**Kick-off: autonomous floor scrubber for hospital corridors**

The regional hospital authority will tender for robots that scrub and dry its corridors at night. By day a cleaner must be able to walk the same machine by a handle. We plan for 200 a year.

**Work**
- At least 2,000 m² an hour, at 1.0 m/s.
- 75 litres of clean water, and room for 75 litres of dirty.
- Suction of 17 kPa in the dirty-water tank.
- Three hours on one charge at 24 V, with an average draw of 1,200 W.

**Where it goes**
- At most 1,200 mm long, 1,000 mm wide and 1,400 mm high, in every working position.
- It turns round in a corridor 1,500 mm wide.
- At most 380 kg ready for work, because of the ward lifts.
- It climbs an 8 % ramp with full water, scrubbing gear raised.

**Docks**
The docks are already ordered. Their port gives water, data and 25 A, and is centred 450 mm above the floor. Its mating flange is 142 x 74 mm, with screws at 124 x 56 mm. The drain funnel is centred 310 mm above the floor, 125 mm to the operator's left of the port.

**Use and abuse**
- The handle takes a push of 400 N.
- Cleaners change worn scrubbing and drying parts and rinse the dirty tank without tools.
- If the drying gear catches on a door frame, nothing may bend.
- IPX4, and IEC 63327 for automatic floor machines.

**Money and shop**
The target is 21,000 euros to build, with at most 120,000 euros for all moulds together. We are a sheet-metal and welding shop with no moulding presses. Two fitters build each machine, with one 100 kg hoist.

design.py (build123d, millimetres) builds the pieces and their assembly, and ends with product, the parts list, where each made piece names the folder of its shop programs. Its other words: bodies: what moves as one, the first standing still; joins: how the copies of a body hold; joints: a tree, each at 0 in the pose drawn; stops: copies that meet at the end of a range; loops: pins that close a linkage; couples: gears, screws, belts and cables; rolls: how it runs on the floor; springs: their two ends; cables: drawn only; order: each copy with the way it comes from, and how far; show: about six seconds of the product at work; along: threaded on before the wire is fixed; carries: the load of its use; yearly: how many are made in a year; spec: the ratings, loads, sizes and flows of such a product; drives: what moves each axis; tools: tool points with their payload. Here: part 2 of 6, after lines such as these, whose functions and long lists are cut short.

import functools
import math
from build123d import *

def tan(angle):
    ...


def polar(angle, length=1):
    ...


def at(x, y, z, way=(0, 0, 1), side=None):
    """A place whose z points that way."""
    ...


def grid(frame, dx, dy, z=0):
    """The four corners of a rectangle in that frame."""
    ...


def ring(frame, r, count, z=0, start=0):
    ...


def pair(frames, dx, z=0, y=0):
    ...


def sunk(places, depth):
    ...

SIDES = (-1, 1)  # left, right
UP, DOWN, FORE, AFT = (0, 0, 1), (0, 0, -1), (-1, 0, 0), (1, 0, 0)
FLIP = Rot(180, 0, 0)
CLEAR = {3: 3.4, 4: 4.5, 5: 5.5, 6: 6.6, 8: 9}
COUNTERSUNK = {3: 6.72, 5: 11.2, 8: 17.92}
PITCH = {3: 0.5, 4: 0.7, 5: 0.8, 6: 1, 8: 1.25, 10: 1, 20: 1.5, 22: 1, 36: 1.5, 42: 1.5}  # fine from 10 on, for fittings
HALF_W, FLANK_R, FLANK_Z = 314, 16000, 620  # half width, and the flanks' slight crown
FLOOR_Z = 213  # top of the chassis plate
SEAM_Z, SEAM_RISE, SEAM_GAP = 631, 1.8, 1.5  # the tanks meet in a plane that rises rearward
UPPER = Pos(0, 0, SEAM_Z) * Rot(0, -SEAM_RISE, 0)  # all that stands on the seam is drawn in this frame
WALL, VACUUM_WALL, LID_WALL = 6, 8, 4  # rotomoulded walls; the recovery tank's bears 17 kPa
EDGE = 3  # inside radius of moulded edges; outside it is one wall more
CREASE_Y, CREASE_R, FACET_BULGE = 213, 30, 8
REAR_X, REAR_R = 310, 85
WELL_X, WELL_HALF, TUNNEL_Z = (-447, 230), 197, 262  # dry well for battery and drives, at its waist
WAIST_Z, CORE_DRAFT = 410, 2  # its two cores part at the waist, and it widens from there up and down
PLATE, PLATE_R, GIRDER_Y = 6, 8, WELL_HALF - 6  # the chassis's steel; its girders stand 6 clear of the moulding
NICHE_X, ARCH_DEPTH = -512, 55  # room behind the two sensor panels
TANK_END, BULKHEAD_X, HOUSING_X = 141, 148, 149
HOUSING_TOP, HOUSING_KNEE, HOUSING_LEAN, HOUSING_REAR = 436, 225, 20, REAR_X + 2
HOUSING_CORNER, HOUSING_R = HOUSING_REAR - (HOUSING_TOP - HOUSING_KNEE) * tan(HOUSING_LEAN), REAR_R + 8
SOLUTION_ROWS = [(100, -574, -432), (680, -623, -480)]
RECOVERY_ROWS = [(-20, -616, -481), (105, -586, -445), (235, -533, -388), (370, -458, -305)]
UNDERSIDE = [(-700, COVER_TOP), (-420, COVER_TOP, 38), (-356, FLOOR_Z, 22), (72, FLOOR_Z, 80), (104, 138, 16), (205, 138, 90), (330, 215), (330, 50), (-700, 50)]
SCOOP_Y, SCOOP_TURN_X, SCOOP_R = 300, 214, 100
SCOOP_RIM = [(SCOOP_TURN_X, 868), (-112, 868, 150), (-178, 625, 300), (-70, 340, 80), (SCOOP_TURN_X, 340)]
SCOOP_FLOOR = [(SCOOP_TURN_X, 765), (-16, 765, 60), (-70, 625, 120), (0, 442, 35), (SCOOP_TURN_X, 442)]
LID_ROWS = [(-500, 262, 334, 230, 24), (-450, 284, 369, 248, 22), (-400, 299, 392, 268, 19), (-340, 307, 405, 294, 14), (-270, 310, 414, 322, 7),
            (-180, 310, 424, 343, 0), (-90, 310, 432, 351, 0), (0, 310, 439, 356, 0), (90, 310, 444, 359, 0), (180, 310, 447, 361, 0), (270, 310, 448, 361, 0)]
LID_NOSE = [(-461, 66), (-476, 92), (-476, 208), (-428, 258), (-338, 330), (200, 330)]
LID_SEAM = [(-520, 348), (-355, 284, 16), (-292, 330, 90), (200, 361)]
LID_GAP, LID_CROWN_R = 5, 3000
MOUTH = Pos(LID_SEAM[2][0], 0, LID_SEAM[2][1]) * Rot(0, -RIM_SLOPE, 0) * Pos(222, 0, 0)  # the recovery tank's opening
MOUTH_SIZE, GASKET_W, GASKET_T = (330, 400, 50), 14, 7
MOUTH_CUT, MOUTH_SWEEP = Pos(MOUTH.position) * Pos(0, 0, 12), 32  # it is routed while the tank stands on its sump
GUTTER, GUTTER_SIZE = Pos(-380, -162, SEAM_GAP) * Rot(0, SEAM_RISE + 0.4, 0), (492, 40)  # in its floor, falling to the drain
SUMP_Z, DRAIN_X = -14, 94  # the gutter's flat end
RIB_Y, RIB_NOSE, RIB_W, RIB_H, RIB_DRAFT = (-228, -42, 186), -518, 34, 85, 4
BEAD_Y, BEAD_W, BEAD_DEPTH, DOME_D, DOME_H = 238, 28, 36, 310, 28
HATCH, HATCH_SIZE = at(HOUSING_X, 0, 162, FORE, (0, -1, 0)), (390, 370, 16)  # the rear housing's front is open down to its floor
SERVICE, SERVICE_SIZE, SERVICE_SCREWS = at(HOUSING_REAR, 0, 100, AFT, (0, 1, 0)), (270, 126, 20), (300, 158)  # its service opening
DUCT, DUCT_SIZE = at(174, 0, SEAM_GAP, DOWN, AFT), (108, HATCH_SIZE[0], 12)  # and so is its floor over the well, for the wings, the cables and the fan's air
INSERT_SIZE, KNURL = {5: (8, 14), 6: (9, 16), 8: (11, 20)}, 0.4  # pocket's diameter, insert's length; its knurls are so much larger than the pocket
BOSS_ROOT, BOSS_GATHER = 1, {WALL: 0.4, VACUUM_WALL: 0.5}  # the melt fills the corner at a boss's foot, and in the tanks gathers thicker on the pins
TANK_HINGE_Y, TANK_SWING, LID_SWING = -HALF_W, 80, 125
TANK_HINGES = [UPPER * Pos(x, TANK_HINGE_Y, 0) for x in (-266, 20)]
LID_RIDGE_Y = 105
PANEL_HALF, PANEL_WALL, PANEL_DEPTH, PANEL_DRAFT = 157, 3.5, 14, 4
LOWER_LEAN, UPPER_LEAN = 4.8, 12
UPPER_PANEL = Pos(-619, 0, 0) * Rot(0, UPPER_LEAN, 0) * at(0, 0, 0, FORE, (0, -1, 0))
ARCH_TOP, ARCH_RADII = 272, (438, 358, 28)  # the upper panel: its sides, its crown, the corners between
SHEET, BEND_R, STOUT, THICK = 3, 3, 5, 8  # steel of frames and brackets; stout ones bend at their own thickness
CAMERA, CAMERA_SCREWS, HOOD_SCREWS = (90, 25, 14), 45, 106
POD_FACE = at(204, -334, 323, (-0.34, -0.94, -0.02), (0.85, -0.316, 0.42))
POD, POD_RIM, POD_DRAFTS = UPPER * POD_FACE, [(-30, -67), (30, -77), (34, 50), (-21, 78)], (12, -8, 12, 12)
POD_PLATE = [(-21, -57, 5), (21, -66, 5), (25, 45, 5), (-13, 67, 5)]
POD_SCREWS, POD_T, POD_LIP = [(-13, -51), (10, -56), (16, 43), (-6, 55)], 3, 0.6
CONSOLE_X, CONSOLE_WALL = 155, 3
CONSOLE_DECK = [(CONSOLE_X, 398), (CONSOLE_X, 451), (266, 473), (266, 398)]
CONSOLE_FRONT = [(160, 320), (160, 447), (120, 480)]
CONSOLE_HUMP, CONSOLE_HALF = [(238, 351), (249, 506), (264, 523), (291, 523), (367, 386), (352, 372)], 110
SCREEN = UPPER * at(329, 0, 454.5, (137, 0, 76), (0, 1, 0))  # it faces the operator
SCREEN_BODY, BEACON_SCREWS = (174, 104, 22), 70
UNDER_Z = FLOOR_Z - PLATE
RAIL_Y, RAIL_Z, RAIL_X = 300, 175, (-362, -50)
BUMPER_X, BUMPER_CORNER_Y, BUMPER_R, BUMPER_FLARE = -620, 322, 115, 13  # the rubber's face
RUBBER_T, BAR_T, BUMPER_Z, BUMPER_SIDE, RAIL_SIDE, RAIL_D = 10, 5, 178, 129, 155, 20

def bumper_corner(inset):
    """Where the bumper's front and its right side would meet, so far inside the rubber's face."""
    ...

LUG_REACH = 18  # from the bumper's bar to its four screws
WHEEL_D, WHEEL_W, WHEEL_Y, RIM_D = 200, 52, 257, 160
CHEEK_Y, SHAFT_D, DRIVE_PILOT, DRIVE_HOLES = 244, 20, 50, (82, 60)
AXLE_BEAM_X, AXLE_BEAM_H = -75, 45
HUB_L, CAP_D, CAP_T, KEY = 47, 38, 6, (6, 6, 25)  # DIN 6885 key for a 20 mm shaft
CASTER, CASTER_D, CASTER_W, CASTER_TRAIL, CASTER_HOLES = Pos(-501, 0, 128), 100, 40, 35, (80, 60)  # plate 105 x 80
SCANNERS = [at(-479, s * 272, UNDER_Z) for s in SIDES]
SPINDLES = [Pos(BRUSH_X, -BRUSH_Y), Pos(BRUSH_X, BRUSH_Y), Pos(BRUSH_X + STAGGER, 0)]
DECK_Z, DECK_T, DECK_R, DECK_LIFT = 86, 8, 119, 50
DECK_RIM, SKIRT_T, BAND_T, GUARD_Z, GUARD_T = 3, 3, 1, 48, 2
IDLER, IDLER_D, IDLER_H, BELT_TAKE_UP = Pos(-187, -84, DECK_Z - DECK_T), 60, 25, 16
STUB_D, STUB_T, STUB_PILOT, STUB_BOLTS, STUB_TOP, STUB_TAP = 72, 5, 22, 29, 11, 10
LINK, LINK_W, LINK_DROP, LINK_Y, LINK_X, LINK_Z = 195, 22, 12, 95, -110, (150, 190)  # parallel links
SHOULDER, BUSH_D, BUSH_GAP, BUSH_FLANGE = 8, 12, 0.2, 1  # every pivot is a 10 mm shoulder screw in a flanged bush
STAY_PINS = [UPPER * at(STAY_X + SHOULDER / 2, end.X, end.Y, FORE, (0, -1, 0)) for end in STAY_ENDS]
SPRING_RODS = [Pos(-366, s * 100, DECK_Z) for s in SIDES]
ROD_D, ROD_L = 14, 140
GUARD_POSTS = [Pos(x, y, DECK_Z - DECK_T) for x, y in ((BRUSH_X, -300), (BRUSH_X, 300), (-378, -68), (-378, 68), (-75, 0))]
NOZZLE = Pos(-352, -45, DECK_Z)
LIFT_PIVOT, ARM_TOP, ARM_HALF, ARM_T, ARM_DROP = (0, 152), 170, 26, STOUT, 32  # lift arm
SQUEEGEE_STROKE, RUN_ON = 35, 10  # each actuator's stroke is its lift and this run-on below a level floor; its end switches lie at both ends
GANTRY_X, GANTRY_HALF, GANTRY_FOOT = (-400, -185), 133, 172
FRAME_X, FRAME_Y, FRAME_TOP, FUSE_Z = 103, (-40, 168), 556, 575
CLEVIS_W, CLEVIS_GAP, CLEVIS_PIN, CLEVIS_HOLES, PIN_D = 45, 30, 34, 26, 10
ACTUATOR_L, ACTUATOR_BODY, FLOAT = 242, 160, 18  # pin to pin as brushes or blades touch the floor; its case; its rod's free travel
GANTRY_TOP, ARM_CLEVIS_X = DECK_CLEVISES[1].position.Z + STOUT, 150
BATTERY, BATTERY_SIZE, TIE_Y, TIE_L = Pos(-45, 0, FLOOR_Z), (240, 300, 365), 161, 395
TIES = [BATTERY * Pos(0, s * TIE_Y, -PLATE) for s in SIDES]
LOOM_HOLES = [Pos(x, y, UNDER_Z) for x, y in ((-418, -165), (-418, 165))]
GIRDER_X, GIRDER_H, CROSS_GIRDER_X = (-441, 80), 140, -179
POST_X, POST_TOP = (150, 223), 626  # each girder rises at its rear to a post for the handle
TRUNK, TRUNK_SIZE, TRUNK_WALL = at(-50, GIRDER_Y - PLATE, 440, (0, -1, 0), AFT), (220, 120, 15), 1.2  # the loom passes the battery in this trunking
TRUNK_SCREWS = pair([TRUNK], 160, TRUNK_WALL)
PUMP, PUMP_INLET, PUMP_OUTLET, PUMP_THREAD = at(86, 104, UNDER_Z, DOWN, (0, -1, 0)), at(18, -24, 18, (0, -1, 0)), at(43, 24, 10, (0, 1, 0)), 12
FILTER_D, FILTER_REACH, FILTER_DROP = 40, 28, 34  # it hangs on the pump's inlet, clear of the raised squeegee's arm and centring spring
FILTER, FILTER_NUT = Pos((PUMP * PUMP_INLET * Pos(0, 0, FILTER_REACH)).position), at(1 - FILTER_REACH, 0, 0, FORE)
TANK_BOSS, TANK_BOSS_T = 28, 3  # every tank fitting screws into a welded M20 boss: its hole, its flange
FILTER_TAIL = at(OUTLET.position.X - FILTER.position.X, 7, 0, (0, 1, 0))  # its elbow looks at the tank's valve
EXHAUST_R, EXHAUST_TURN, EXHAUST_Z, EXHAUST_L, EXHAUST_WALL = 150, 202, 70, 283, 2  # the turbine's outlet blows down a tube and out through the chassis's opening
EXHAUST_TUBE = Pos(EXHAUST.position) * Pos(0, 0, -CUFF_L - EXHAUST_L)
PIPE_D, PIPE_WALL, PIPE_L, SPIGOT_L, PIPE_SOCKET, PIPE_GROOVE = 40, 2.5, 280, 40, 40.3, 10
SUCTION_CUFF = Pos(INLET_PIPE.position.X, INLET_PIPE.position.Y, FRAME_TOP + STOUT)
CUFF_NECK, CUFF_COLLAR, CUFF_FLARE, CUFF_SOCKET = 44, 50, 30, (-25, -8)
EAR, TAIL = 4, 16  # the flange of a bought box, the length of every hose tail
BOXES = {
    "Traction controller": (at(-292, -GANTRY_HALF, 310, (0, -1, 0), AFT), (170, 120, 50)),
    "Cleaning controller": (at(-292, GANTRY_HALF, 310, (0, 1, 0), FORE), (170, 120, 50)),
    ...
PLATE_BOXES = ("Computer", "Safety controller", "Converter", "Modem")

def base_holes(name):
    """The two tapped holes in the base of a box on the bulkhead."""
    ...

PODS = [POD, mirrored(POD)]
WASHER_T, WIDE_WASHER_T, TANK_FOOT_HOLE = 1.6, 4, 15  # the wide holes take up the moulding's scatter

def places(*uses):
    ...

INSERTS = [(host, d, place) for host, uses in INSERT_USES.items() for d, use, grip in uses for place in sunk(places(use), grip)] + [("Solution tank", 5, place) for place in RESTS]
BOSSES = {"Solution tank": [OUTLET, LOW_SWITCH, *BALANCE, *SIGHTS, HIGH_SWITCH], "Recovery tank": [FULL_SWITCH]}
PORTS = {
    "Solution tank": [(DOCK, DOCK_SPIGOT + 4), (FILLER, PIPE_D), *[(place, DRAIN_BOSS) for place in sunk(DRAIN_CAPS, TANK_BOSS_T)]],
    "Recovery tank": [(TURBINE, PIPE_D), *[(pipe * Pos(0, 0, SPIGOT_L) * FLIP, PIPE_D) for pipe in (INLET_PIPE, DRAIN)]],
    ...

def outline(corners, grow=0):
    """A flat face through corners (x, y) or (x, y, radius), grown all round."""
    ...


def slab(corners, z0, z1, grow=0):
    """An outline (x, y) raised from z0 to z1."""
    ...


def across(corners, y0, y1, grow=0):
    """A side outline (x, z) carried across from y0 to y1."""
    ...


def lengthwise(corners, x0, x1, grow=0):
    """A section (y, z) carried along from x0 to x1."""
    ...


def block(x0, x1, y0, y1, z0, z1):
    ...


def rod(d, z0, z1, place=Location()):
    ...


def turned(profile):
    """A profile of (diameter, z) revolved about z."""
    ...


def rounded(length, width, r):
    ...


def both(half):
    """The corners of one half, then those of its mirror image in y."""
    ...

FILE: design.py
def folded(path, t, r):
    """The corners of a bent sheet's section, t thick about its middle line; r is the inner radius, one for all bends."""
    points, left, right = [Vector(*p) for p in path], [], []
    ways = [(b - a).normalized() for a, b in zip(points, points[1:])]
    for k, point in enumerate(points):
        before, after = ways[max(k - 1, 0)], ways[min(k, len(ways) - 1)]
        side = (before + after).normalized().rotate(Axis.Z, 90)
        side *= t / 2 / side.dot(after.rotate(Axis.Z, 90))
        turn = before.cross(after).Z
        left.append(((point + side).X, (point + side).Y, 0 if abs(turn) < 1e-9 else r if turn > 0 else r + t))
        right.append(((point - side).X, (point - side).Y, 0 if abs(turn) < 1e-9 else r + t if turn > 0 else r))
    return left + right[::-1]


def holes(where, d, depth, frame=Location(), above=0):
    """Cuts a hole from each place along its -z into the piece being built, which stands at frame."""
    add([rod(d, -depth, above, frame.inverse() * place) for place in where], mode=Mode.SUBTRACT)


def slots(where, size, depth, frame=Location()):
    """Cuts a slot from each place along its -z. All point at their common middle, as a moulding shrinks."""
    planes = [Plane(frame.inverse() * place) for place in where]
    middle = sum((plane.origin for plane in planes), Vector()) / len(planes)
    add([at(*plane.origin, plane.z_dir, plane.origin - middle) * stadium(*size, -depth, 0) for plane in planes], mode=Mode.SUBTRACT)


def blind_threads(where, d, depth, frame=Location()):
    """Cuts tapped holes of that thread depth, with the tap drill's run-on and point."""
    core, end = d - PITCH[d], depth + 3 * PITCH[d]
    hole = turned([(0, 0.5), (d, 0.5), (d, -depth), (core, -depth), (core, -end), (0, -end - 0.3 * core)])
    add([frame.inverse() * place * hole for place in where], mode=Mode.SUBTRACT)


def countersinks(where, d, depth, slide=0):
    """Cuts clearance holes for ISO 10642 heads, or slots in which these slide so far along x."""
    head, bore = COUNTERSUNK[d], CLEAR[d]
    side = [(head, 0), (bore, (bore - head) / 2), (bore, -depth)]
    hole = turned([(0, 0), *side, (0, -depth)])
    if slide:
        section = [(s * width / 2, z) for s in SIDES for width, z in side[::s]]
        hole = lengthwise(section, -slide / 2, slide / 2).fuse(*[Pos(s * slide / 2, 0) * hole for s in SIDES])
    add([place * hole for place in where], mode=Mode.SUBTRACT)


def hull(centres, r):
    """The flat face round circles of radius r at three or more centres."""
    with BuildSketch() as face:
        Polygon(*centres, align=None)
        offset(amount=r)
    shape = face.face()
    return shape if shape.normal_at().Z > 0 else -shape


def stadium(length, width, z0, z1):
    with BuildSketch(Plane.XY.offset(z0)) as face:
        SlotOverall(length, width)
    return Solid.extrude(face.sketch.face(), (0, 0, z1 - z0))


def hexagon(flats, z0, z1):
    return slab([tuple(polar(60 * k, flats / math.sqrt(3)))[:2] for k in range(6)], z0, z1)


def sharp(solid, least=50):
    """The outside edges of a solid at which its faces turn by more than this angle."""
    faces, found = {}, []
    for face in solid.faces():
        for edge in face.edges():
            faces.setdefault(edge, []).append(face)
    for edge, two in faces.items():
        if len(two) == 2 and edge.length > 1e-3:
            a, b = (face.normal_at(edge @ 0.5) for face in two)
            if a.get_angle(b) > least and not solid.is_inside(edge @ 0.5 + (a - b).normalized() * 0.3):
                found.append(edge)
    return found


def eased(solid, radius, least=50):
    return solid.fillet(radius, sharp(solid, least)).solid()


def blended(first, second, radius, where=lambda middle: True):
    """Two solids as one, with a fillet where they meet."""
    body, skins = first.fuse(second).solid(), (second.shell(), first.shell())
    return body.fillet(radius, [e for e in body.edges() if where(e @ 0.5) and all(skin.distance_to(e @ 0.5) < 0.01 for skin in skins)]).solid()


# ---------------------------------------------------------------- the skin; each body is drawn w inside its outer face
def flanks(w):
    ends = HALF_W - w - FLANK_Z**2 / 2 / FLANK_R
    with BuildSketch(Plane.YZ.offset(-800)) as face:
        with BuildLine():
            for s in SIDES:
                ThreePointArc((s * ends, 0), (s * (HALF_W - w), FLANK_Z), (s * ends, 2 * FLANK_Z))
            for z in (0, 2 * FLANK_Z):
                Line((ends, z), (-ends, z))
        make_face()
    return Solid.extrude(face.sketch.face(), (1300, 0, 0))


def nose(rows, w):
    """The front and its two corner facets; the flanks cut it to width."""
    rings = []
    for k, (z, front, crease) in enumerate(rows):
        below, above = rows[max(k - 1, 0)], rows[min(k + 1, len(rows) - 1)]
        lean = (above[1] - below[1]) / (above[0] - below[0])
        a, b = Vector(front, CREASE_Y), Vector(crease, HALF_W)
        facet = Edge.make_three_point_arc(a, (a + b) / 2 + (b - a).normalized().rotate(Axis.Z, 90) * FACET_BULGE, b)
        centre, r = facet.arc_center, facet.radius - w * math.hypot(1, 0.65 * lean)
        x = front + w * math.hypot(1, lean)
        y = centre.Y + math.sqrt(r * r - (x - centre.X) ** 2)
        end = centre + (b - centre).rotate(Axis.Z, -4).normalized() * r
        mid = centre + ((a + b) / 2 - centre).normalized() * r
        with BuildLine() as line:
            for s in (1, -1):
                ThreePointArc((x, s * y), (mid.X, s * mid.Y), (end.X, s * end.Y))
                Line((end.X, s * end.Y), (600, s * 400))
            Line((x, y), (x, -y))
            Line((600, 400), (600, -400))
        rings.append(Pos(0, 0, z) * line.wire())
    return Solid.make_loft(rings)


def prow(body, w):
    """The body with the creases between corner facets and flanks softened."""
    body = body.solid()
    return body.fillet(CREASE_R - w, [e for e in sharp(body, 8) if abs(e.center().Y) > 290 and e.center().X < -300 and abs((e % 0.5).Z) > 0.7]).solid()


def tail(body, side, w):
    """The body cut to a side outline, with round rear corners."""
    body = (body & across(side, -400, 400, -w)).solid()
    return body.fillet(REAR_R - w, [e for e in sharp(body) if abs(e.center().Y) > 200 and e.center().X > 0 and side[0][1] + 20 < e.center().Z < 690]).solid()


@functools.cache
def scoops(w):
    """The shallow scoop in each flank, which runs out round the rear corner."""
    rims = [Plane.XZ.offset(y - w) * outline(corners).outer_wire() for corners, y in ((SCOOP_RIM, HALF_W + 3), (SCOOP_FLOOR, SCOOP_Y))]
    flank = Solid.make_loft([Pos(0, -25, 0) * rims[0], *rims], ruled=True)
    left = flank.fuse(Solid.revolve(flank.faces().sort_by(Axis.X)[-1], 90, Axis((SCOOP_TURN_X, SCOOP_R - SCOOP_Y, 0), UP)))
    return left, left.mirror(Plane.XZ)


@functools.cache
def lower_skin(w):
    body = tail(flanks(w), [(-700, 60), (REAR_X - 26, 60), (REAR_X, 330, 900), (REAR_X, 700), (-700, 700)], w)
    return prow(body & nose(SOLUTION_ROWS, w), w)


def hinge_notch(hinge, w):
    """The bevel in the solution tank's rim that makes room for a hinge."""
    flank = HALF_W if hinge.position.X < SCOOP_FLOOR[2][0] else SCOOP_Y
    plane = hinge * at(0, -flank - TANK_HINGE_Y + 8, -SEAM_GAP - 8, (0, -1, 1), AFT) * Pos(0, 0, -w)
    return Solid.make_loft([plane * Pos(0, 0, z) * outline(rounded(104 + 0.6 * w + 3 * z, 80, 0)).outer_wire() for z in (0, 24)])


def pocketed(body, host, w, frame=Location(), heavier=0):
    """A moulding's body with the round-ended blind pockets of its inserts."""
    pins = []
    for name, d, place in INSERTS:
        if name == host:
            across_pin, length = INSERT_SIZE[d][0] + 2 * (w and w + heavier), INSERT_SIZE[d][1]
            root = [(across_pin + 2 * (w + BOSS_ROOT), 0), (across_pin, -w - BOSS_ROOT)] if w else [(across_pin, 1)]
            pin = turned([(0, root[0][1]), *root, (across_pin, 1 - length - across_pin / 2, across_pin / 2 - 1), (0, 1 - length - across_pin / 2)])
            pins.append(frame.inverse() * place * pin)
    return body.cut(*pins).solid()


def well(w):
    """The room for battery and drives, with the tunnel that leads out behind."""
    lean = tan(CORE_DRAFT)
    low, high, (front, rear) = lean * WAIST_Z, lean * (800 - WAIST_Z), WELL_X
    side = [(front + low, 0), (front - high, 800), (rear + high, 800), (rear, WAIST_Z, 300), (rear + lean * (WAIST_Z - TUNNEL_Z), TUNNEL_Z, 30), (500, TUNNEL_Z), (500, 0)]
    half = [(WELL_HALF + low, 0), (WELL_HALF, WAIST_Z, 300), (WELL_HALF + high, 800)]
    room = (across(side, -300, 300, w) & lengthwise(half + [(-c[0], *c[1:]) for c in reversed(half)], -600, 600, w)).solid()
    return room.fillet(14 + w, [e for e in sharp(room) if abs(e.center().Y) > 1 and 1 < e.center().Z < 799 and e.center().X < 499])


@functools.cache
def solution_body(w):
    body = lower_skin(w).cut(*scoops(w)).cut(UPPER * block(-700, 400, -400, 400, -SEAM_GAP - w, 100)).cut(across(UNDERSIDE, -400, 400, w))
    niche = slab(both([(-700, PANEL_HALF + 2), (-582, PANEL_HALF + 2, 300), (NICHE_X, PANEL_HALF - 1, 14)]), 0, 800, w)
    body = body.cut(well(w), niche).solid()
    body = body.fillet(WALL + EDGE + 2 - w, [e for e in sharp(body) if e.center().X < -590 and abs((e % 0.5).Z) > 0.9]).solid()
    return pocketed(eased(body, WALL + EDGE - w).cut(*[hinge_notch(hinge, w) for hinge in TANK_HINGES]), "Solution tank", w, heavier=BOSS_GATHER[WALL])


def arch(grow):
    """The outline of the upper sensor panel in its own plane, run on below its foot and grown all round."""
    side_r, crown_r, corner_r = ARCH_RADII
    side, crown = Vector(PANEL_HALF - side_r, 20), Vector(0, ARCH_TOP - crown_r)
    a, b, c = side_r - corner_r, crown_r - corner_r, (crown - side).length
    corner = side + (crown - side).normalized().rotate(Axis.Z, math.degrees(math.acos((a * a + c * c - b * b) / (2 * a * c)))) * a
    low, high = (corner + (corner - centre).normalized() * (corner_r + grow) for centre in (side, crown))
    half, foot = PANEL_HALF + grow, -60 - grow
    with BuildSketch() as face:
        with BuildLine():
            for s in (1, -1):
                Line((s * half, foot), (s * half, 20))
                flank = TangentArc((s * half, 20), (s * low.X, low.Y), tangent=(0, 1))
                TangentArc(flank @ 1, (s * high.X, high.Y), tangent=flank % 1)
            ThreePointArc(high, (0, ARCH_TOP + grow), (-high.X, high.Y))
            Line((half, foot), (-half, foot))
        make_face()
    shape = face.face()
    return shape if shape.normal_at().Z > 0 else -shape


def beyond_seam(w, lift, far):
    """All that lies between the seam of lid and tank, lifted so much, and the height far."""
    line = [(c[0], c[1] + lift, *c[2:]) for c in LID_SEAM]
    return across([*line, (line[-1][0], far), (line[0][0], far)], -400, 400, w)


def gutter(w):
    """The recovery tank's floor rises rearward; this channel in it falls to the drain. A second, flatter trough breaks the edges of its banks."""
    length, width = GUTTER_SIZE
    troughs = []
    for flatter in (0, 1):
        body = (GUTTER * block(-30, length + 40, -70, 70, w, 40)).split(Plane(GUTTER * at(length, 0, 0, (1, 0, -1))).offset(-w), Keep.BOTTOM)
        for s in SIDES:
            bank = Plane(GUTTER * at(0, s * width / 2, 0, (0, s, -1)))
            body = body.split(Plane(bank.origin, z_dir=bank.z_dir + Vector(DOWN) * flatter).offset(0.7 * flatter - w), Keep.BOTTOM)
        troughs.append(body & block(-800, 800, -400, 400, SUMP_Z + w, SEAM_GAP + w + 0.2))
    return troughs


def rib(y, w):
    """The groove that makes a rib in the recovery tank's floor. It runs out at the rear, and the water passes round its front end, which leans with the mould's pull."""
    rings = []
    for z in (-1, RIB_H + w):
        half = RIB_W / 2 + w - z * tan(RIB_DRAFT)
        rings.append(Pos(RIB_NOSE + z * tan(UPPER_LEAN), y, SEAM_GAP + z) * outline([(-half, -half, half - 2), (800, -half), (800, half), (-half, half, half - 2)]).outer_wire())
    groove = Solid.make_loft(rings, ruled=True)
    return groove.fillet(9 + w, [e for e in groove.faces().sort_by(Axis.Z)[-1].edges() if e.center().X < 200])


def bead(s, w):
    """A groove beside the mouth, which stiffens the roof under the gasket and drains forward."""
    half = [(BEAD_W / 2, 3), (BEAD_W / 2 - 3, -BEAD_DEPTH, 8)]
    return MOUTH * Pos(0, s * BEAD_Y) * lengthwise(half + [(-c[0], *c[1:]) for c in reversed(half)], -285, 260, w)

@functools.cache
def recovery_body(w):
    """Its leaning nose moulds a little thinner than the rest."""
    body = prow(nose(RECOVERY_ROWS, 0.96 * w) & UPPER.inverse() * flanks(w), w) & block(-800, TANK_END - w, -400, 400, SEAM_GAP + w, 500)
    # The brow that frames the sensor panel: depth behind the panel, width and flare of each ring.
    rings = [UPPER_PANEL * Pos(0, 0, -depth - w * polar(flare).Y) * arch(width - w * polar(flare).X).outer_wire() for depth, width, flare in ((-8, 19, 20), (30, 36, 28), (66, 58, 35))]
    brow = Solid.make_loft(rings) & block(-800, -400, -400, 400, SEAM_GAP + w, 500)
    niche = Solid.extrude(Pos(0, 0, -ARCH_DEPTH - w) * arch(2 + w), (0, 0, 100))
    niche = UPPER_PANEL * niche.fillet(8 + w, [e for e in niche.faces().sort_by(Axis.Z)[0].edges() if e.center().Y > -50])
    grip = across([(4, -40), (22, 20, 10), (200, 20), (200, -40)], SCOOP_Y - 45 - w, 400, w)  # finger notch on the right
    grip = grip.fillet(6 + w, [e for e in grip.faces().sort_by(Axis.Y)[0].edges() if e.center().Z > -30 and e.center().X < 199])
    body = blended(body.solid(), brow.solid(), 8 + w, lambda middle: middle.Z > SEAM_GAP + w + 1).split(Plane(UPPER_PANEL).offset(-w), Keep.BOTTOM)
    body = body.cut(*[UPPER.inverse() * s for s in scoops(w)]).cut(beyond_seam(w, 0, 700)).cut(niche).cut(grip).solid()
    body = eased(body.cut(*[rib(y, w) for y in RIB_Y], *[bead(s, w) for s in SIDES]).solid(), 0.9 * EDGE if w else WALL + EDGE)
    return pocketed(body.fuse(*gutter(w)), "Recovery tank", w, UPPER, BOSS_GATHER[VACUUM_WALL])


def lid_section(k, w):
    """The lid across at row k: crown, shoulders and sides."""
    x, half, top, knee, kink = LID_ROWS[k]
    before, after = LID_ROWS[max(k - 1, 0)], LID_ROWS[min(k + 1, len(LID_ROWS) - 1)]
    widen, rise = ((after[i] - before[i]) / (after[0] - before[0]) for i in (1, 2))
    half, top = half - w * math.hypot(1, widen), top - w * math.hypot(1, rise)
    y = CREASE_Y - w * tan(kink / 2)
    edge, reach = top - y * y / 2 / LID_CROWN_R, 0.58 * (half - y)
    bend = edge - reach * (y / LID_CROWN_R + tan(kink))
    with BuildLine() as line:
        ThreePointArc((y, edge), (0, top), (-y, edge))
        for s in (1, -1):
            Bezier((s * y, edge), (s * (y + reach), bend), (s * half, knee + 0.6 * (bend - knee)), (s * half, knee))
            Line((s * half, knee), (s * half, 100))
        Line((half, 100), (-half, 100))
    return Plane.YZ.offset(x) * line.wire()


@functools.cache
def lid_body(w):
    """The notch in the lid's nose is the finger grip; the two ridges at its rear lead to the hinges."""
    body = Solid.make_loft([lid_section(k, w) for k in range(len(LID_ROWS))])
    lean = Vector(0.3, 0, 1)
    front = Solid.extrude(Pos(0, 0, 338) * Pos(lean * -120) * outline(both(LID_NOSE), -w * 1.04), lean * 300)
    body = body & front & block(-800, TANK_END - w, -400, 400, 0, 500)
    body = eased(body.cut(beyond_seam(w, LID_GAP, -300)).solid(), LID_WALL + EDGE - w, 58)
    ridge = ConvexPolyhedron([(x, s * y, z) for s in SIDES for x, y, z in ((0, 7, 0), (-120, 28, -14), (20, 32, -14))], mode=Mode.PRIVATE)
    r = (DOME_D**2 / 4 + DOME_H**2) / (2 * DOME_H)
    dome = MOUTH * Pos(0, 0, LID_GAP + r - DOME_H) * Solid.make_sphere(r - w, angle2=-math.degrees(math.asin(1 - (DOME_H + 2) / r)))
    return pocketed(body.fuse(dome, *[Pos(TANK_END - 26, s * LID_RIDGE_Y, 449 - 1.08 * w) * ridge for s in SIDES]), "Lid", w, UPPER)


HOUSING_SIDE = [(-100, -50), (HOUSING_REAR, -50), (HOUSING_REAR, HOUSING_KNEE, 200), (HOUSING_CORNER, HOUSING_TOP, HOUSING_R), (-100, HOUSING_TOP)]


def pod_body(w):
    """The left camera pod, run on into the housing."""
    body = block(-150, 150, -150, 150, -110, POD_LIP - POD_T - w)
    for a, b, draft in zip(POD_RIM, POD_RIM[1:] + POD_RIM[:1], POD_DRAFTS):
        out = (Vector(b) - Vector(a)).normalized().rotate(Axis.Z, -90)
        body = body.split(Plane((*a, POD_LIP - POD_T), z_dir=out + Vector(UP) * tan(draft)).offset(-w), Keep.BOTTOM)
    body = body.fillet(14 - w, [e for e in body.edges() if abs((e % 0.5).Z) > 0.3])
    return POD_FACE * body.fillet(EDGE if w else 4, body.faces().sort_by(Axis.Z)[-1].edges())


@functools.cache
def housing_body(w):
    body = tail(UPPER.inverse() * flanks(w), HOUSING_SIDE, w) & block(HOUSING_X + w, 500, -400, 400, SEAM_GAP + w, 600)
    body = eased(body.cut(*[UPPER.inverse() * s for s in scoops(w)]).solid(), WALL + EDGE - w)
    for pod in (pod_body(w), pod_body(w).mirror(Plane.XZ)):
        body = blended(body, pod, EDGE + w)
    seat = POD_FACE * slab(POD_PLATE, -POD_T, 2, 0.4)
    return pocketed(body if w else body.cut(seat, seat.mirror(Plane.XZ)), "Rear housing", w, UPPER)


def camera_window():
    with BuildSketch() as window:
        SlotOverall(CAMERA[0] + 0.6, CAMERA[1] + 0.6, rotation=90)
    return window.face()


def screen_window():
    return outline(rounded(SCREEN_BODY[0] + 1, SCREEN_BODY[1] + 1, 4))


@functools.cache
def console_body(w):
    deck = across(CONSOLE_DECK, -200, 200, -w) & lengthwise([(-y, z) for y, z in CONSOLE_FRONT] + CONSOLE_FRONT[::-1], 0, 400, -w)
    hump = across(CONSOLE_HUMP, w - CONSOLE_HALF, CONSOLE_HALF - w, -w)
    body = blended(eased(deck.solid(), 2 if w else 3, 58), eased(hump, 8 - w, 25), 1 + w)
    body = body.cut(across(HOUSING_SIDE, -200, 200, w)).solid()
    return pocketed(eased(body, 2, 58) if w else body, "Console", w, UPPER)


def drillings(host):
    """The round holes of a moulding: place on its outer face, and diameter."""
    return PORTS[host] + [(place, TANK_BOSS) for place in sunk(BOSSES.get(host, []), TANK_BOSS_T)]


def drilled(host, frame, wall=WALL):
    add([rod(d, -wall - 3, 1, frame.inverse() * place) for place, d in drillings(host)], mode=Mode.SUBTRACT)


def make_solution_tank():
    with BuildPart() as tank:
        add(solution_body(0))
        add(solution_body(WALL), mode=Mode.SUBTRACT)
        drilled("Solution tank", Location())
    return tank.part


def make_recovery_tank():
    with BuildPart() as tank:
        add(recovery_body(0))
        add(recovery_body(VACUUM_WALL), mode=Mode.SUBTRACT)
        add(MOUTH_CUT * slab(rounded(*MOUTH_SIZE), -MOUTH_SWEEP, 0), mode=Mode.SUBTRACT)
        drilled("Recovery tank", UPPER, VACUUM_WALL)
    return tank.part


def make_lid():
    with BuildPart() as lid:
        add(lid_body(0))
        add(lid_body(LID_WALL), mode=Mode.SUBTRACT)
    return lid.part


def make_rear_housing():
    with BuildPart() as housing:
        add(housing_body(0))
        add(housing_body(WALL), mode=Mode.SUBTRACT)
        for place, size in ((HATCH, HATCH_SIZE), (DUCT, DUCT_SIZE), (SERVICE, SERVICE_SIZE)):
            add(place * slab(rounded(*size), -WALL - 1, 1), mode=Mode.SUBTRACT)
        add([UPPER.inverse() * pod * Solid.extrude(camera_window(), (0, 0, -POD_T - WALL - 1)) for pod in PODS], mode=Mode.SUBTRACT)
        drilled("Rear housing", UPPER)
    return housing.part


def make_console():
    """The sloping deck carries the beacon, the hump behind it the screen."""
    with BuildPart() as console:
        add(console_body(0))
        add(console_body(CONSOLE_WALL), mode=Mode.SUBTRACT)
        add(UPPER.inverse() * SCREEN * Solid.extrude(Pos(0, 0, 1) * screen_window(), (0, 0, -CONSOLE_WALL - 2)), mode=Mode.SUBTRACT)
        drilled("Console", UPPER, CONSOLE_WALL)
    return console.part


# ---------------------------------------------------------------- chassis and wheels
def bumper_line(inset, side, z):
    """The bumper's run from its left end to its right; side is the straight behind each corner."""
    corner, r = bumper_corner(inset), BUMPER_R - inset
    end = corner + polar(BUMPER_FLARE, side + r * tan(45 - BUMPER_FLARE / 2))
    with BuildLine() as line:
        FilletPolyline(*[(p.X, s * p.Y, z) for p, s in ((end, -1), (corner, -1), (corner, 1), (end, 1))], radius=r)
    return line.wire()


def section_plane(path):
    return Plane(path @ 0, x_dir=(path % 0).cross(Vector(UP)), z_dir=path % 0)


def make_chassis_plate():
    inset = RUBBER_T + BAR_T + 1
    corner, ear_x, fold = bumper_corner(inset), RAIL_X[0] - 10, RAIL_Y - PLATE - PLATE_R
    ear_y = corner.Y + (ear_x - corner.X) * tan(BUMPER_FLARE)
    half = [(corner.X, corner.Y, BUMPER_R - inset), (ear_x, ear_y, 5), (ear_x, fold - 8, 4), (RAIL_X[0], fold - 8, 4), (RAIL_X[0], fold), (RAIL_X[1], fold), (RAIL_X[1], fold - 8, 4),
            (18, fold - 8, 5), (18, WELL_HALF, 8)]
    tongue = [(112, WELL_HALF, 5), (112, 170, 8), (149, 170, 5), (149, 142, 5), (215, 142, 8), (215, 30, 8), (112, 30, 8), (112, -45, 5), (70, -45, 8), (70, -WELL_HALF, 5)]  # notched for the tank valve's lever
    with BuildPart() as plate:
        add(slab(half + tongue + both(half)[len(half):], UNDER_Z, FLOOR_Z))
        y, z = RAIL_Y - PLATE / 2, FLOOR_Z - PLATE / 2
        rails = lengthwise(folded([(-y, RAIL_Z), (-y, z), (y, z), (y, RAIL_Z)], PLATE, PLATE_R), *RAIL_X)
        add(rails & across([(RAIL_X[0], 300), (RAIL_X[0], RAIL_Z, 5), (RAIL_X[1] - 38, RAIL_Z, 10), (RAIL_X[1], 195), (RAIL_X[1], 300)], -400, 400))
        # The opening for brush motor, links and actuator, the slots of the spring rods and the cable ways
        add(slab(both([(-392, 28, 6), (-335, 28, 6), (-335, 122, 8), (-180, 122, 8)]), UNDER_Z, FLOOR_Z), mode=Mode.SUBTRACT)
        add([Pos(place.position.X - 1, place.position.Y) * stadium(26, ROD_D + 1.5, UNDER_Z, FLOOR_Z) for place in SPRING_RODS], mode=Mode.SUBTRACT)
        add([rod(d, 0, PLATE, place) for d, where in ((16, SCANNERS), (30, LOOM_HOLES), (8, TIES)) for place in where], mode=Mode.SUBTRACT)
        for d, uses in ((TANK_FOOT_HOLE, ["tank washer"]), (CLEAR[5], ["scanner"]), (6, ["gantry", "rear frame", "column", "bumper"]), (5, ["pump", "cord grip"])):
            holes(places(*uses), d, 2 * PLATE)
    return plate.part


def make_bumper_bar():
    path = bumper_line(RUBBER_T + BAR_T / 2, BUMPER_SIDE, (BUMPER_Z + FLOOR_Z) / 2)
    with BuildPart() as bar:
        with BuildSketch(section_plane(path)):
            Rectangle(BAR_T, FLOOR_Z - BUMPER_Z)
        sweep(path=path)
    return bar.part


def make_bumper_rail():
    path = bumper_line(RUBBER_T + 3, RAIL_SIDE, FLOOR_Z + RAIL_D / 2)
    with BuildPart() as rail:
        with BuildSketch(section_plane(path)):
            Circle(RAIL_D / 2)
        sweep(path=path)
        chamfer([edge for face in rail.faces().filter_by(GeomType.PLANE) for edge in face.edges()], 2)
    return rail.part


def make_bumper_rubber():
    path, height = bumper_line(RUBBER_T / 2, BUMPER_SIDE, (BUMPER_Z + FLOOR_Z) / 2), FLOOR_Z - BUMPER_Z
    with BuildPart() as rubber:
        with BuildSketch(section_plane(path)) as section:
            Rectangle(RUBBER_T, height)
            fillet(section.vertices().group_by(Axis.X)[0], 5)
        sweep(path=path)
    return rubber.part


def make_bumper_lug():
    """Welded to the bar, and screwed to the chassis from below"""
    with BuildPart() as lug:
        with BuildSketch():
            add(outline([(LUG_REACH, -18), (LUG_REACH, 18), (-11, 18, 8), (-11, -18, 8)]))
            Circle(CLEAR[6] / 2, mode=Mode.SUBTRACT)
        extrude(amount=PLATE)
    return lug.part


def make_axle_beam():
    """Ties the two drive cheeks together under the plate, and takes the wheels' overhang and side load"""
    half = [(CHEEK_Y, 0), (CHEEK_Y, -125), (CHEEK_Y - 14, -125, 6), (CHEEK_Y - 58, -AXLE_BEAM_H, 10)]
    with BuildPart() as beam:
        add(slab(half + [(-c[0], *c[1:]) for c in reversed(half)], 0, PLATE))
    return beam.part


def make_stay_lug():
    """Stands on the chassis; drawn about the gas spring's lower pin"""
    foot = (FLOOR_Z - STAY_PINS[0].position.Z) / polar(SEAM_RISE).X
    with BuildPart() as lug:
        with BuildSketch():
            add(outline([(-30, foot), (30, foot), (13, 13, 10), (-13, 13, 10)]))
            Circle(4, mode=Mode.SUBTRACT)
        extrude(amount=-THICK)
    return lug.part


def make_girder():
    """Stiffens the plate along the well and rises to a post, which leads the handle's load into the chassis; drawn in side view"""
    (front, rear), step, knee = GIRDER_X, GIRDER_H + FLOOR_Z, TRUNK.position.Z + TRUNK_SIZE[1] / 2 + 4
    side = [(front, FLOOR_Z), (rear, FLOOR_Z), (POST_X[1], 440, 60), (POST_X[1], POST_TOP, 8), (POST_X[0], POST_TOP, 8), (POST_X[0] - 20, knee, 30), (-168, knee, 10), (-172, step, 8), (front, step, 6)]
    with BuildPart() as girder:
        with BuildSketch():
            add(outline(side))
            for d, where in ((8, places("wing")[:4]), (5, TRUNK_SCREWS)):
                with Locations(*[(place.position.X, place.position.Z) for place in where]):
                    Circle(d / 2, mode=Mode.SUBTRACT)
        extrude(amount=PLATE)
    return girder.part


def make_trunking():
    """Slotted trunking with its lid, beside the battery"""
    length, width, height = TRUNK_SIZE
    with BuildPart() as trunking:
        add(block(-length / 2, length / 2, -width / 2, width / 2, 0, height))
        add(block(-length / 2, length / 2, TRUNK_WALL - width / 2, width / 2 - TRUNK_WALL, TRUNK_WALL, height - TRUNK_WALL), mode=Mode.SUBTRACT)
        holes(TRUNK_SCREWS, CLEAR[5], TRUNK_WALL, TRUNK)
        holes(TRUNK_SCREWS, 11, 0, TRUNK, height)
    return trunking.part


def make_cross_girder():
    """Ties the girders together, behind the caster and ahead of the battery"""
    half = GIRDER_Y - PLATE
    with BuildPart() as girder:
        with BuildSketch():
            Rectangle(2 * half, GIRDER_H - 6, align=(Align.CENTER, Align.MIN))
        extrude(amount=PLATE)
    return girder.part


def make_grommet():
    with BuildPart() as grommet:
        add(turned([(26, -2), (33, -2), (33, 0), (30, 0), (30, PLATE), (33, PLATE), (33, PLATE + 2), (26, PLATE + 2)]))
    return grommet.part


def make_drive_cheek():
    """Drawn about the axle; the slot takes the gearbox's pilot."""
    top = UNDER_Z - WHEEL_D / 2
    with BuildPart() as cheek:
        with BuildSketch():
            add(outline([(-98, top), (-80, -24, 10), (-58, -46, 10), (58, -46, 10), (58, 50, 30), (16, top)]))
            with Locations((0, -40)):
                SlotCenterToCenter(80, DRIVE_PILOT + 0.3, rotation=90, mode=Mode.SUBTRACT)
            with GridLocations(*DRIVE_HOLES, 2, 2):
                Circle(CLEAR[8] / 2, mode=Mode.SUBTRACT)
        extrude(amount=PLATE)
    return cheek.part


def make_link_hanger():
    """Drawn about the lower link's pivot"""
    top = UNDER_Z - LINK_Z[0]
    with BuildPart() as hanger:
        with BuildSketch():
            add(outline([(-34, top), (-12, -12, 10), (12, -12, 10), (34, top)]))
            with Locations((0, 0), (0, LINK_Z[1] - LINK_Z[0])):
                Circle(4, mode=Mode.SUBTRACT)
        extrude(amount=PLATE)
    return hanger.part


def make_arm_lug():
    """Drawn about the lift arm's pivot"""
    top = UNDER_Z - LIFT_PIVOT[1]
    with BuildPart() as lug:
        with BuildSketch():
            add(outline([(-34, top), (-15, -18, 12), (15, -18, 12), (34, top)]))
            Circle(BUSH_D / 2, mode=Mode.SUBTRACT)
        extrude(amount=PLATE)
    return lug.part


def make_caster_bracket():
    top = UNDER_Z - CASTER.position.Z
    with BuildPart() as bracket:
        add(lengthwise(folded([(-61, top), (-61, THICK / 2), (61, THICK / 2), (61, top)], THICK, 1.5 * THICK), -53, 53))
        with GridLocations(*CASTER_HOLES, 2, 2):
            Hole(4)
    return bracket.part


def output_shaft(length, seat):
    """A gearbox's 20 mm output with its keyway and M8 end hole, from inside the case at -z to the hub's end."""
    with BuildPart() as shaft:
        add(turned([(0, -30), (SHAFT_D, -30), (SHAFT_D, 0.5), (28, 0.5), (28, seat), (SHAFT_D, seat), (SHAFT_D, seat + length - 2), (SHAFT_D - 2, seat + length - 1), (0, seat + length - 1)]))
        add(key_place(seat + length / 2) * stadium(KEY[2], KEY[0], 0, KEY[1]), mode=Mode.SUBTRACT)
        holes([Pos(0, 0, seat + length - 1)], 8, 17)
    return shaft.part


def key_place(z):
    return at(SHAFT_D / 2 - 3.5, 0, z, AFT, UP)


def keyed_bore(z0, z1):
    """The bore for a 20 mm shaft, with its DIN 6885 keyway and a lead-in."""
    bore = turned([(0, z0), (SHAFT_D + 1.2, z0), (SHAFT_D + 0.04, z0 + 0.6), (SHAFT_D + 0.04, z1 - 0.6), (SHAFT_D + 1.2, z1), (0, z1)])
    return bore.fuse(block(0, SHAFT_D / 2 + 2.8, -KEY[0] / 2 - 0.02, KEY[0] / 2 + 0.02, z0, z1))


def make_drive_case():
    """Gearbox, motor, brake and encoder"""
    with BuildPart() as case:
        add(slab([(-55, -45, 14), (55, -45, 14), (55, 100, 45), (-55, 100, 45)], -49, 0))
        add(Pos(0, 50) * turned([(0, -49), (96, -49), (96, -165, 3), (84, -165), (84, -186, 3), (60, -186), (60, -199, 3), (0, -199)]))
        add(rod(DRIVE_PILOT, 0, PLATE))
        add(block(-56, 56, 40, 60, -130, -100))  # a socket at each side
        holes([Pos(0, 0, PLATE)], 28.2, PLATE)
        holes([Location()], SHAFT_D + 0.1, 30.2)
        holes(grid(Location(), *DRIVE_HOLES), 8, 18)
    return case.part


def make_drive_shaft():
    return output_shaft(HUB_L, WHEEL_Y - CHEEK_Y)


def make_key():
    with BuildPart() as key:
        add(stadium(KEY[2], KEY[0], 0, KEY[1]))
    return key.part


def make_shaft_cap():
    with BuildPart() as cap:
        add(turned([(0, 0), (CAP_D, 0), (CAP_D, CAP_T - 1.5), (CAP_D - 3, CAP_T), (0, CAP_T)]))
        countersinks([Pos(0, 0, CAP_T)], 8, CAP_T)
    return cap.part


def tyre(d, width, rim):
    with BuildPart() as tread:
        add(turned([(rim, 0), (d - 3, 0, width / 9), (d, width / 3), (d, 2 * width / 3), (d - 3, width, width / 9), (rim, width)]))
    return tread.part


def make_drive_tyre():
    return tyre(WHEEL_D, WHEEL_W, RIM_D)


def make_wheel_centre():
    web = WHEEL_W / 2
    with BuildPart() as centre:
        add(turned([(0, 0), (46, 0), (48, web - 4, 4), (RIM_D - 16, web - 4, 4), (RIM_D - 12, 0), (RIM_D, 0), (RIM_D, WHEEL_W), (RIM_D - 12, WHEEL_W, 2), (RIM_D - 16, web + 4, 4),
                    (48, web + 4, 4), (44, HUB_L, 2), (0, HUB_L)]))
        rib = across([(20, 6), (RIM_D / 2 - 4, 3), (RIM_D / 2 - 4, WHEEL_W - 3), (20, HUB_L - 4)], -2.5, 2.5)
        add([Rot(0, 0, 30 + 60 * k) * rib for k in range(6)])
        add(keyed_bore(0, HUB_L), mode=Mode.SUBTRACT)
    return centre.part


def make_caster_plate():
    with BuildPart() as plate:
        add(slab(rounded(105, 80, 10), -3, 0))
        add(turned([(0, -3), (70, -3), (70, -11, 3), (16, -11), (16, -17.2), (24, -17.2), (24, -20), (0, -20)]))
        holes(grid(Location(), *CASTER_HOLES), CLEAR[8], 3)
    return plate.part


def fork(top, axle, half, t, crown):
    """A caster's fork with its axle, hanging from z = top; axle is its (x, z)."""
    x, z = axle
    with BuildPart() as part:
        add(turned([(0, top), (crown, top, t), (crown, top - 0.2 * crown), (crown - 2 * t, top - 0.2 * crown), (crown - 2 * t, top - t), (0, top - t)]))
        side = [(-0.36 * crown, top - t), (-0.3 * crown, top - 0.25 * crown, 3 * t), (x - 3 * t, z - 3.6 * t, 3 * t), (x + 4 * t, z - 3.6 * t, 3 * t), (0.55 * crown, top - 0.2 * crown, t), (0.36 * crown, top - t)]
        add([across(side, s * (half + t / 2) - t / 2, s * (half + t / 2) + t / 2) for s in SIDES])
        add(across([(0, top - t), (crown, top - t), (crown, top - crown), (0.2 * crown, top - crown)], -half, half), mode=Mode.SUBTRACT)
        add(rod(2.6 * t, -half - t, half + t, at(x, 0, z, (0, 1, 0))))
        add([at(x, 0, z, (0, s, 0)) * hexagon(4.3 * t, half + t, half + 2.6 * t) for s in SIDES])
    return part.part


def make_caster_fork():
    with BuildPart() as part:
        add(fork(-11.2, (CASTER_TRAIL, CASTER_D / 2 - CASTER.position.Z), 20.3, 3, 78))
        add(rod(30, -17, -14))
        holes([Location()], 16.2, 17)
    return part.part


def make_caster_tyre():
    return tyre(CASTER_D, CASTER_W, 70)


def make_caster_centre():
    with BuildPart() as centre:
        add(turned([(8, 0), (26, 0), (30, 6, 3), (58, 8, 3), (62, 0), (70, 0), (70, CASTER_W), (62, CASTER_W), (58, CASTER_W - 8, 3), (30, CASTER_W - 6, 3), (26, CASTER_W), (8, CASTER_W)]))
    return centre.part


def make_scanner():
    """Hangs head down; the waist is its window."""
    with BuildPart() as scanner:
        add(turned([(0, 0), (80, 0), (80, -40), (84, -40), (84, -52), (80, -54), (80, -62), (84, -64), (84, -79, 5), (0, -79)]))
        add(rod(12, 0, 14))  # socket
        holes(ring(Location(), 26, 3), 5, 9)
    return scanner.part


# ---------------------------------------------------------------- in the well
def make_gantry():
    """Carries the deck's actuator, the two power controllers and the exhaust tube."""
    y, foot, top = GANTRY_HALF - STOUT / 2, FLOOR_Z + STOUT / 2, GANTRY_TOP - STOUT / 2
    with BuildPart() as gantry:
        add(lengthwise(folded([(-GANTRY_FOOT, foot), (-y, foot), (-y, top), (y, top), (y, foot), (GANTRY_FOOT, foot)], STOUT, STOUT), *GANTRY_X))
        holes(places("gantry"), CLEAR[6], STOUT)
        holes(places("upper clevis")[:2] + places("gantry box"), 5, EAR + STOUT)
        add(rod(110, GANTRY_TOP - STOUT, GANTRY_TOP, Pos(-260, 0)), mode=Mode.SUBTRACT)  # lets the brush motor's heat out
        add(rod(PIPE_D + 0.3, 0, EXHAUST_L, EXHAUST_TUBE), mode=Mode.SUBTRACT)
    return gantry.part


def make_rear_frame():
    """Carries the squeegee's actuator, charger, fuses and contactor."""
    x, (left, right), edge, knee = FRAME_X - STOUT / 2, FRAME_Y, STOUT / 2, FLOOR_Z + 20
    with BuildPart() as frame:
        add(slab(folded([(FRAME_X - 21.5, left + edge), (x, left + edge), (x, right - edge), (FRAME_X - 21.5, right - edge)], STOUT, STOUT), knee, FRAME_TOP))
        add(across(folded([(x, knee), (x, FLOOR_Z + edge), (148, FLOOR_Z + edge)], STOUT, STOUT), 35, right - 15))
        add(across(folded([(x, FRAME_TOP), (x, FUSE_Z - edge), (FRAME_X + 40, FUSE_Z - edge)], STOUT, STOUT), left + 11, 74))
        holes(places("rear frame"), CLEAR[6], STOUT)
        holes(places("upper clevis")[2:] + places("frame box"), 5, EAR + STOUT)
    return frame.part


def make_cuff_lug():
    """Welded on top of the rear frame's left flange; the suction cuff is buttoned into it"""
    r, (x, y) = CUFF_NECK / 2 + STOUT, (FRAME_X - SUCTION_CUFF.position.X, FRAME_Y[0] + 9 - SUCTION_CUFF.position.Y)
    with BuildPart() as lug:
        add(slab([(-r, -r, r - 2), (r, -r, r - 2), (r, r - 8, r - 2), (x, y, 3), (-r, y, 3)], -STOUT, 0))
        Hole(CUFF_NECK / 2)
    return lug.part


def clevis_path():
    y, top = (CLEVIS_GAP + SHEET) / 2, CLEVIS_PIN + 14
    with BuildLine() as line:
        FilletPolyline(*[(0, s * y, z) for s, z in ((-1, top), (-1, SHEET / 2), (1, SHEET / 2), (1, top))], radius=BEND_R + SHEET / 2)
    return line.wire()


def make_clevis():
    path = clevis_path()
    with BuildPart() as clevis:
        with BuildSketch(Plane(path @ 0, x_dir=AFT, z_dir=UP)):
            Rectangle(CLEVIS_W, SHEET)
        sweep(path=path)
        add(rod(PIN_D + 0.2, -30, 30, at(0, 0, CLEVIS_PIN, (0, 1, 0))), mode=Mode.SUBTRACT)
        holes(pair([Location()], CLEVIS_HOLES, SHEET), CLEAR[5], SHEET)
    return clevis.part


def make_clevis_pin():
    """With the groove of a DIN 6799 8 clip."""
    groove = -CLEVIS_GAP - 2 * SHEET - 0.2
    with BuildPart() as pin:
        add(turned([(0, 3), (13, 3), (14, 2.5), (14, 0), (PIN_D, 0), (PIN_D, groove), (8, groove), (8, groove - 1.05), (PIN_D, groove - 1.05), (PIN_D, groove - 3.2), (PIN_D - 1.6, groove - 4), (0, groove - 4)]))
    return pin.part


def eye(d, z):
    """A cylinder across a clevis."""
    return rod(d, 0.25 - CLEVIS_GAP / 2, CLEVIS_GAP / 2 - 0.25, at(0, 0, z, (0, 1, 0)))


def actuator_case(lift):
    """Hangs from its pin at the origin, the motor beside the screw's tube; the rod goes in so far before its end switch stops it."""
    with BuildPart() as case:
        add(eye(22, 0))
        add(block(-9, 9, -9, 9, -27, 0))
        add(slab([(-17, -62, 12), (17, -62, 12), (17, 18, 8), (-17, 18, 8)], -58, -26))
        add(slab(rounded(32, 32, 7), -ACTUATOR_BODY, -58))
        add(rod(32, -130, -58, Pos(0, -42)))
        add(eye(PIN_D + 0.1, 0), mode=Mode.SUBTRACT)
        holes([Pos(0, 0, -ACTUATOR_BODY) * FLIP], 20.2, lift + 52)
    return case.part


def make_actuator_case():
    return actuator_case(DECK_LIFT)


def make_short_actuator_case():
    return actuator_case(SQUEEGEE_STROKE)


def make_actuator_rod():
    """It only pulls: its free travel lets deck or squeegee float on the floor."""
    with BuildPart() as ram:
        add([eye(22, -ACTUATOR_L), rod(20, 6 - ACTUATOR_L, 50 - ACTUATOR_BODY)])
        add(eye(PIN_D + 0.1, -ACTUATOR_L), mode=Mode.SUBTRACT)
    return ram.part


def make_battery_tray():
    reach = BATTERY_SIZE[0] / 2 + BEND_R + SHEET / 2
    with BuildPart() as tray:
        add(across(folded([(-reach, 30), (-reach, SHEET / 2), (reach, SHEET / 2), (reach, 30)], SHEET, BEND_R), -TIE_Y - 9, TIE_Y + 9))
        with Locations(*[(0, s * TIE_Y) for s in SIDES]):
            Hole(CLEAR[8] / 2)
    return tray.part


def make_battery():
    length, width, height = BATTERY_SIZE
    with BuildPart() as battery:
        add(slab(rounded(length, width, 16), 0, height))
        fillet(battery.edges().group_by(Axis.Z)[-1], 4)
        add(block(50, 100, 70, 125, height, height + 24))  # main socket and plug
        add([Pos(-70, s * 110, height) * lengthwise(rounded(14, 36, 5), -35, 35) for s in SIDES])  # grips
    return battery.part

def make_battery_bar():
    with BuildPart() as bar:
        add(across(folded([(-22, 20), (-22, SHEET / 2), (22, SHEET / 2), (22, 20)], SHEET, BEND_R), -TIE_Y - 14, TIE_Y + 14))
        with Locations(*[(0, s * TIE_Y) for s in SIDES]):
            Hole(CLEAR[8] / 2)
    return bar.part


def boxed_unit(name, fins=0):
    """A bought unit with a socket at its +y side; it has two ears, or on the bulkhead two tapped holes in its base."""
    length, width, height = BOXES[name][1]
    with BuildPart() as unit:
        add(slab(rounded(length, width, 5), 0, height))
        chamfer(unit.edges().group_by(Axis.Z)[-1], 1.5)
        add(block(-length / 4, length / 4, width / 2, width / 2 + 6, height / 2 - 7, height / 2 + 7))
        if fins:
            with BuildSketch(Plane.XY.offset(height)):
                with GridLocations((length - 20) / fins, 0, fins, 1):
                    Rectangle((length - 20) / fins - 4, width)
            extrude(amount=-8, mode=Mode.SUBTRACT)
        if name in ("Charger", "Main contactor"):
            add(block(-length / 2 + 4, length / 2 - 4, -width / 2 + 8, 8 - width / 2 + 28, height - 8, height + 4))  # terminals
        if name == "Charger":
            add(block(-length / 2 - 4, -length / 2, 12, 32, 34, 52))  # gland for the dock's lead
        if name == "Main fuse":
            add(block(-32, 32, -width / 2 - 4, width / 2 + 6, 8, 24))  # terminals
        if name in PLATE_BOXES:
            holes(base_holes(name), 5, 11)
        else:
            add(slab(rounded(length + 28, min(width, 60), 5), 0, EAR))
            holes(pair([Location()], length + 14, EAR), CLEAR[5], EAR)
    return unit.part


def make_power_controller():
    return boxed_unit("Traction controller", 10)


def make_charger():
    return boxed_unit("Charger", 10)


def make_computer():
    return boxed_unit("Computer", 12)


def make_main_contactor():
    return boxed_unit("Main contactor")


def make_main_fuse():
    return boxed_unit("Main fuse")


def make_safety_controller():
    return boxed_unit("Safety controller")


def make_converter():
    return boxed_unit("Converter", 6)


def make_modem():
    return boxed_unit("Modem")


def tail_pipe(place, length=TAIL, d=10):
    """A barbed stub for a hose of that bore: 10 before the pump, 6 behind it."""
    return place * turned([(0.7 * d, 0), (d, 0), (d, length - 5), (d + 1, length - 5), (0.9 * d, length), (0.7 * d, length)])


def make_pump():
    length, width, height = BOXES["Pump"][1]
    with BuildPart() as pump:
        add(slab(rounded(length + 28, width, 5), 0, EAR))
        add(rod(width - 2, -length / 2, 10, at(0, 0, width / 2 + 2, AFT)))
        add(block(10, length / 2, -width / 2, width / 2, EAR, height))
        add([rod(20, -12, PUMP_THREAD, PUMP_INLET), tail_pipe(PUMP_OUTLET, d=6)])
        holes([PUMP_INLET * Pos(0, 0, PUMP_THREAD)], 7, PUMP_THREAD)
        holes(pair([Location()], length + 14, EAR), CLEAR[5], EAR)
    return pump.part


def make_filter():
    """Its swivel nut screws on to the pump, and its bowl screws off downward"""
    with BuildPart() as strainer:
        add(turned([(0, 14), (FILTER_D, 14), (FILTER_D, -14), (FILTER_D - 4, -14), (FILTER_D - 6, -FILTER_DROP, 8), (0, -FILTER_DROP)]))
        add([rod(26, -FILTER_REACH / 2, 0, FILTER_NUT), rod(12, 0, FILTER_TAIL.position.X, at(0, 0, 0, AFT)), rod(14, -14, 0, FILTER_TAIL), tail_pipe(FILTER_TAIL)])
        holes([FILTER_NUT], 20, PUMP_THREAD - 1)
    return strainer.part


# ---------------------------------------------------------------- brush deck
CENTRES = [(place.position.X, place.position.Y) for place in SPINDLES]
FLANK = (Vector(*CENTRES[2]) - Vector(*CENTRES[0])).normalized()
DECK_SEAM = Location(Plane(Vector(*CENTRES[0]) + FLANK * 30, x_dir=FLANK))  # rim and skirt close here, behind the left brush; -y points out
SKIRT_R = DECK_R + DECK_RIM + SKIRT_T
BAND_Z, WORM_TURN = (72, 84), 14
WORM = SPINDLES[0] * Rot(0, 0, WORM_TURN) * at(0, -SKIRT_R - BAND_T, sum(BAND_Z) / 2, AFT, (0, -1, 0))  # the band's housing; x points out


def hoop(r, t, z0, z1, gap):
    """A strip round the three brushes, open by this gap at the seam."""
    with BuildPart() as strip:
        add(Solid.extrude(Pos(0, 0, z0) * hull(CENTRES, r + t), (0, 0, z1 - z0)))
        add(Solid.extrude(Pos(0, 0, z0) * hull(CENTRES, r), (0, 0, z1 - z0)), mode=Mode.SUBTRACT)
        if gap:
            add(DECK_SEAM * block(-gap / 2, gap / 2, -r - 20, -r + 20, z0, z1), mode=Mode.SUBTRACT)
    return strip.part


def make_deck_plate():
    with BuildPart() as plate:
        extrude(Pos(0, 0, DECK_Z) * hull(CENTRES, DECK_R), -DECK_T)
        add([rod(d, 0, DECK_Z, Pos(place.position.X, place.position.Y)) for d, where in (
            (STUB_PILOT + 0.2, SPINDLES[:2]), (DRIVE_PILOT + 0.3, SPINDLES[2:]), (10, [NOZZLE]), (CLEAR[8], SPRING_RODS + places("brush motor")),
            (6, places("deck bracket")), (5, places("stub", "solenoid", "deck clevis") + GUARD_POSTS)) for place in where], mode=Mode.SUBTRACT)
        add(IDLER * stadium(CLEAR[8] + BELT_TAKE_UP, CLEAR[8], 0, DECK_T), mode=Mode.SUBTRACT)
    return plate.part


def make_deck_rim():
    return hoop(DECK_R, DECK_RIM, GUARD_Z - GUARD_T, DECK_Z, 0.5)
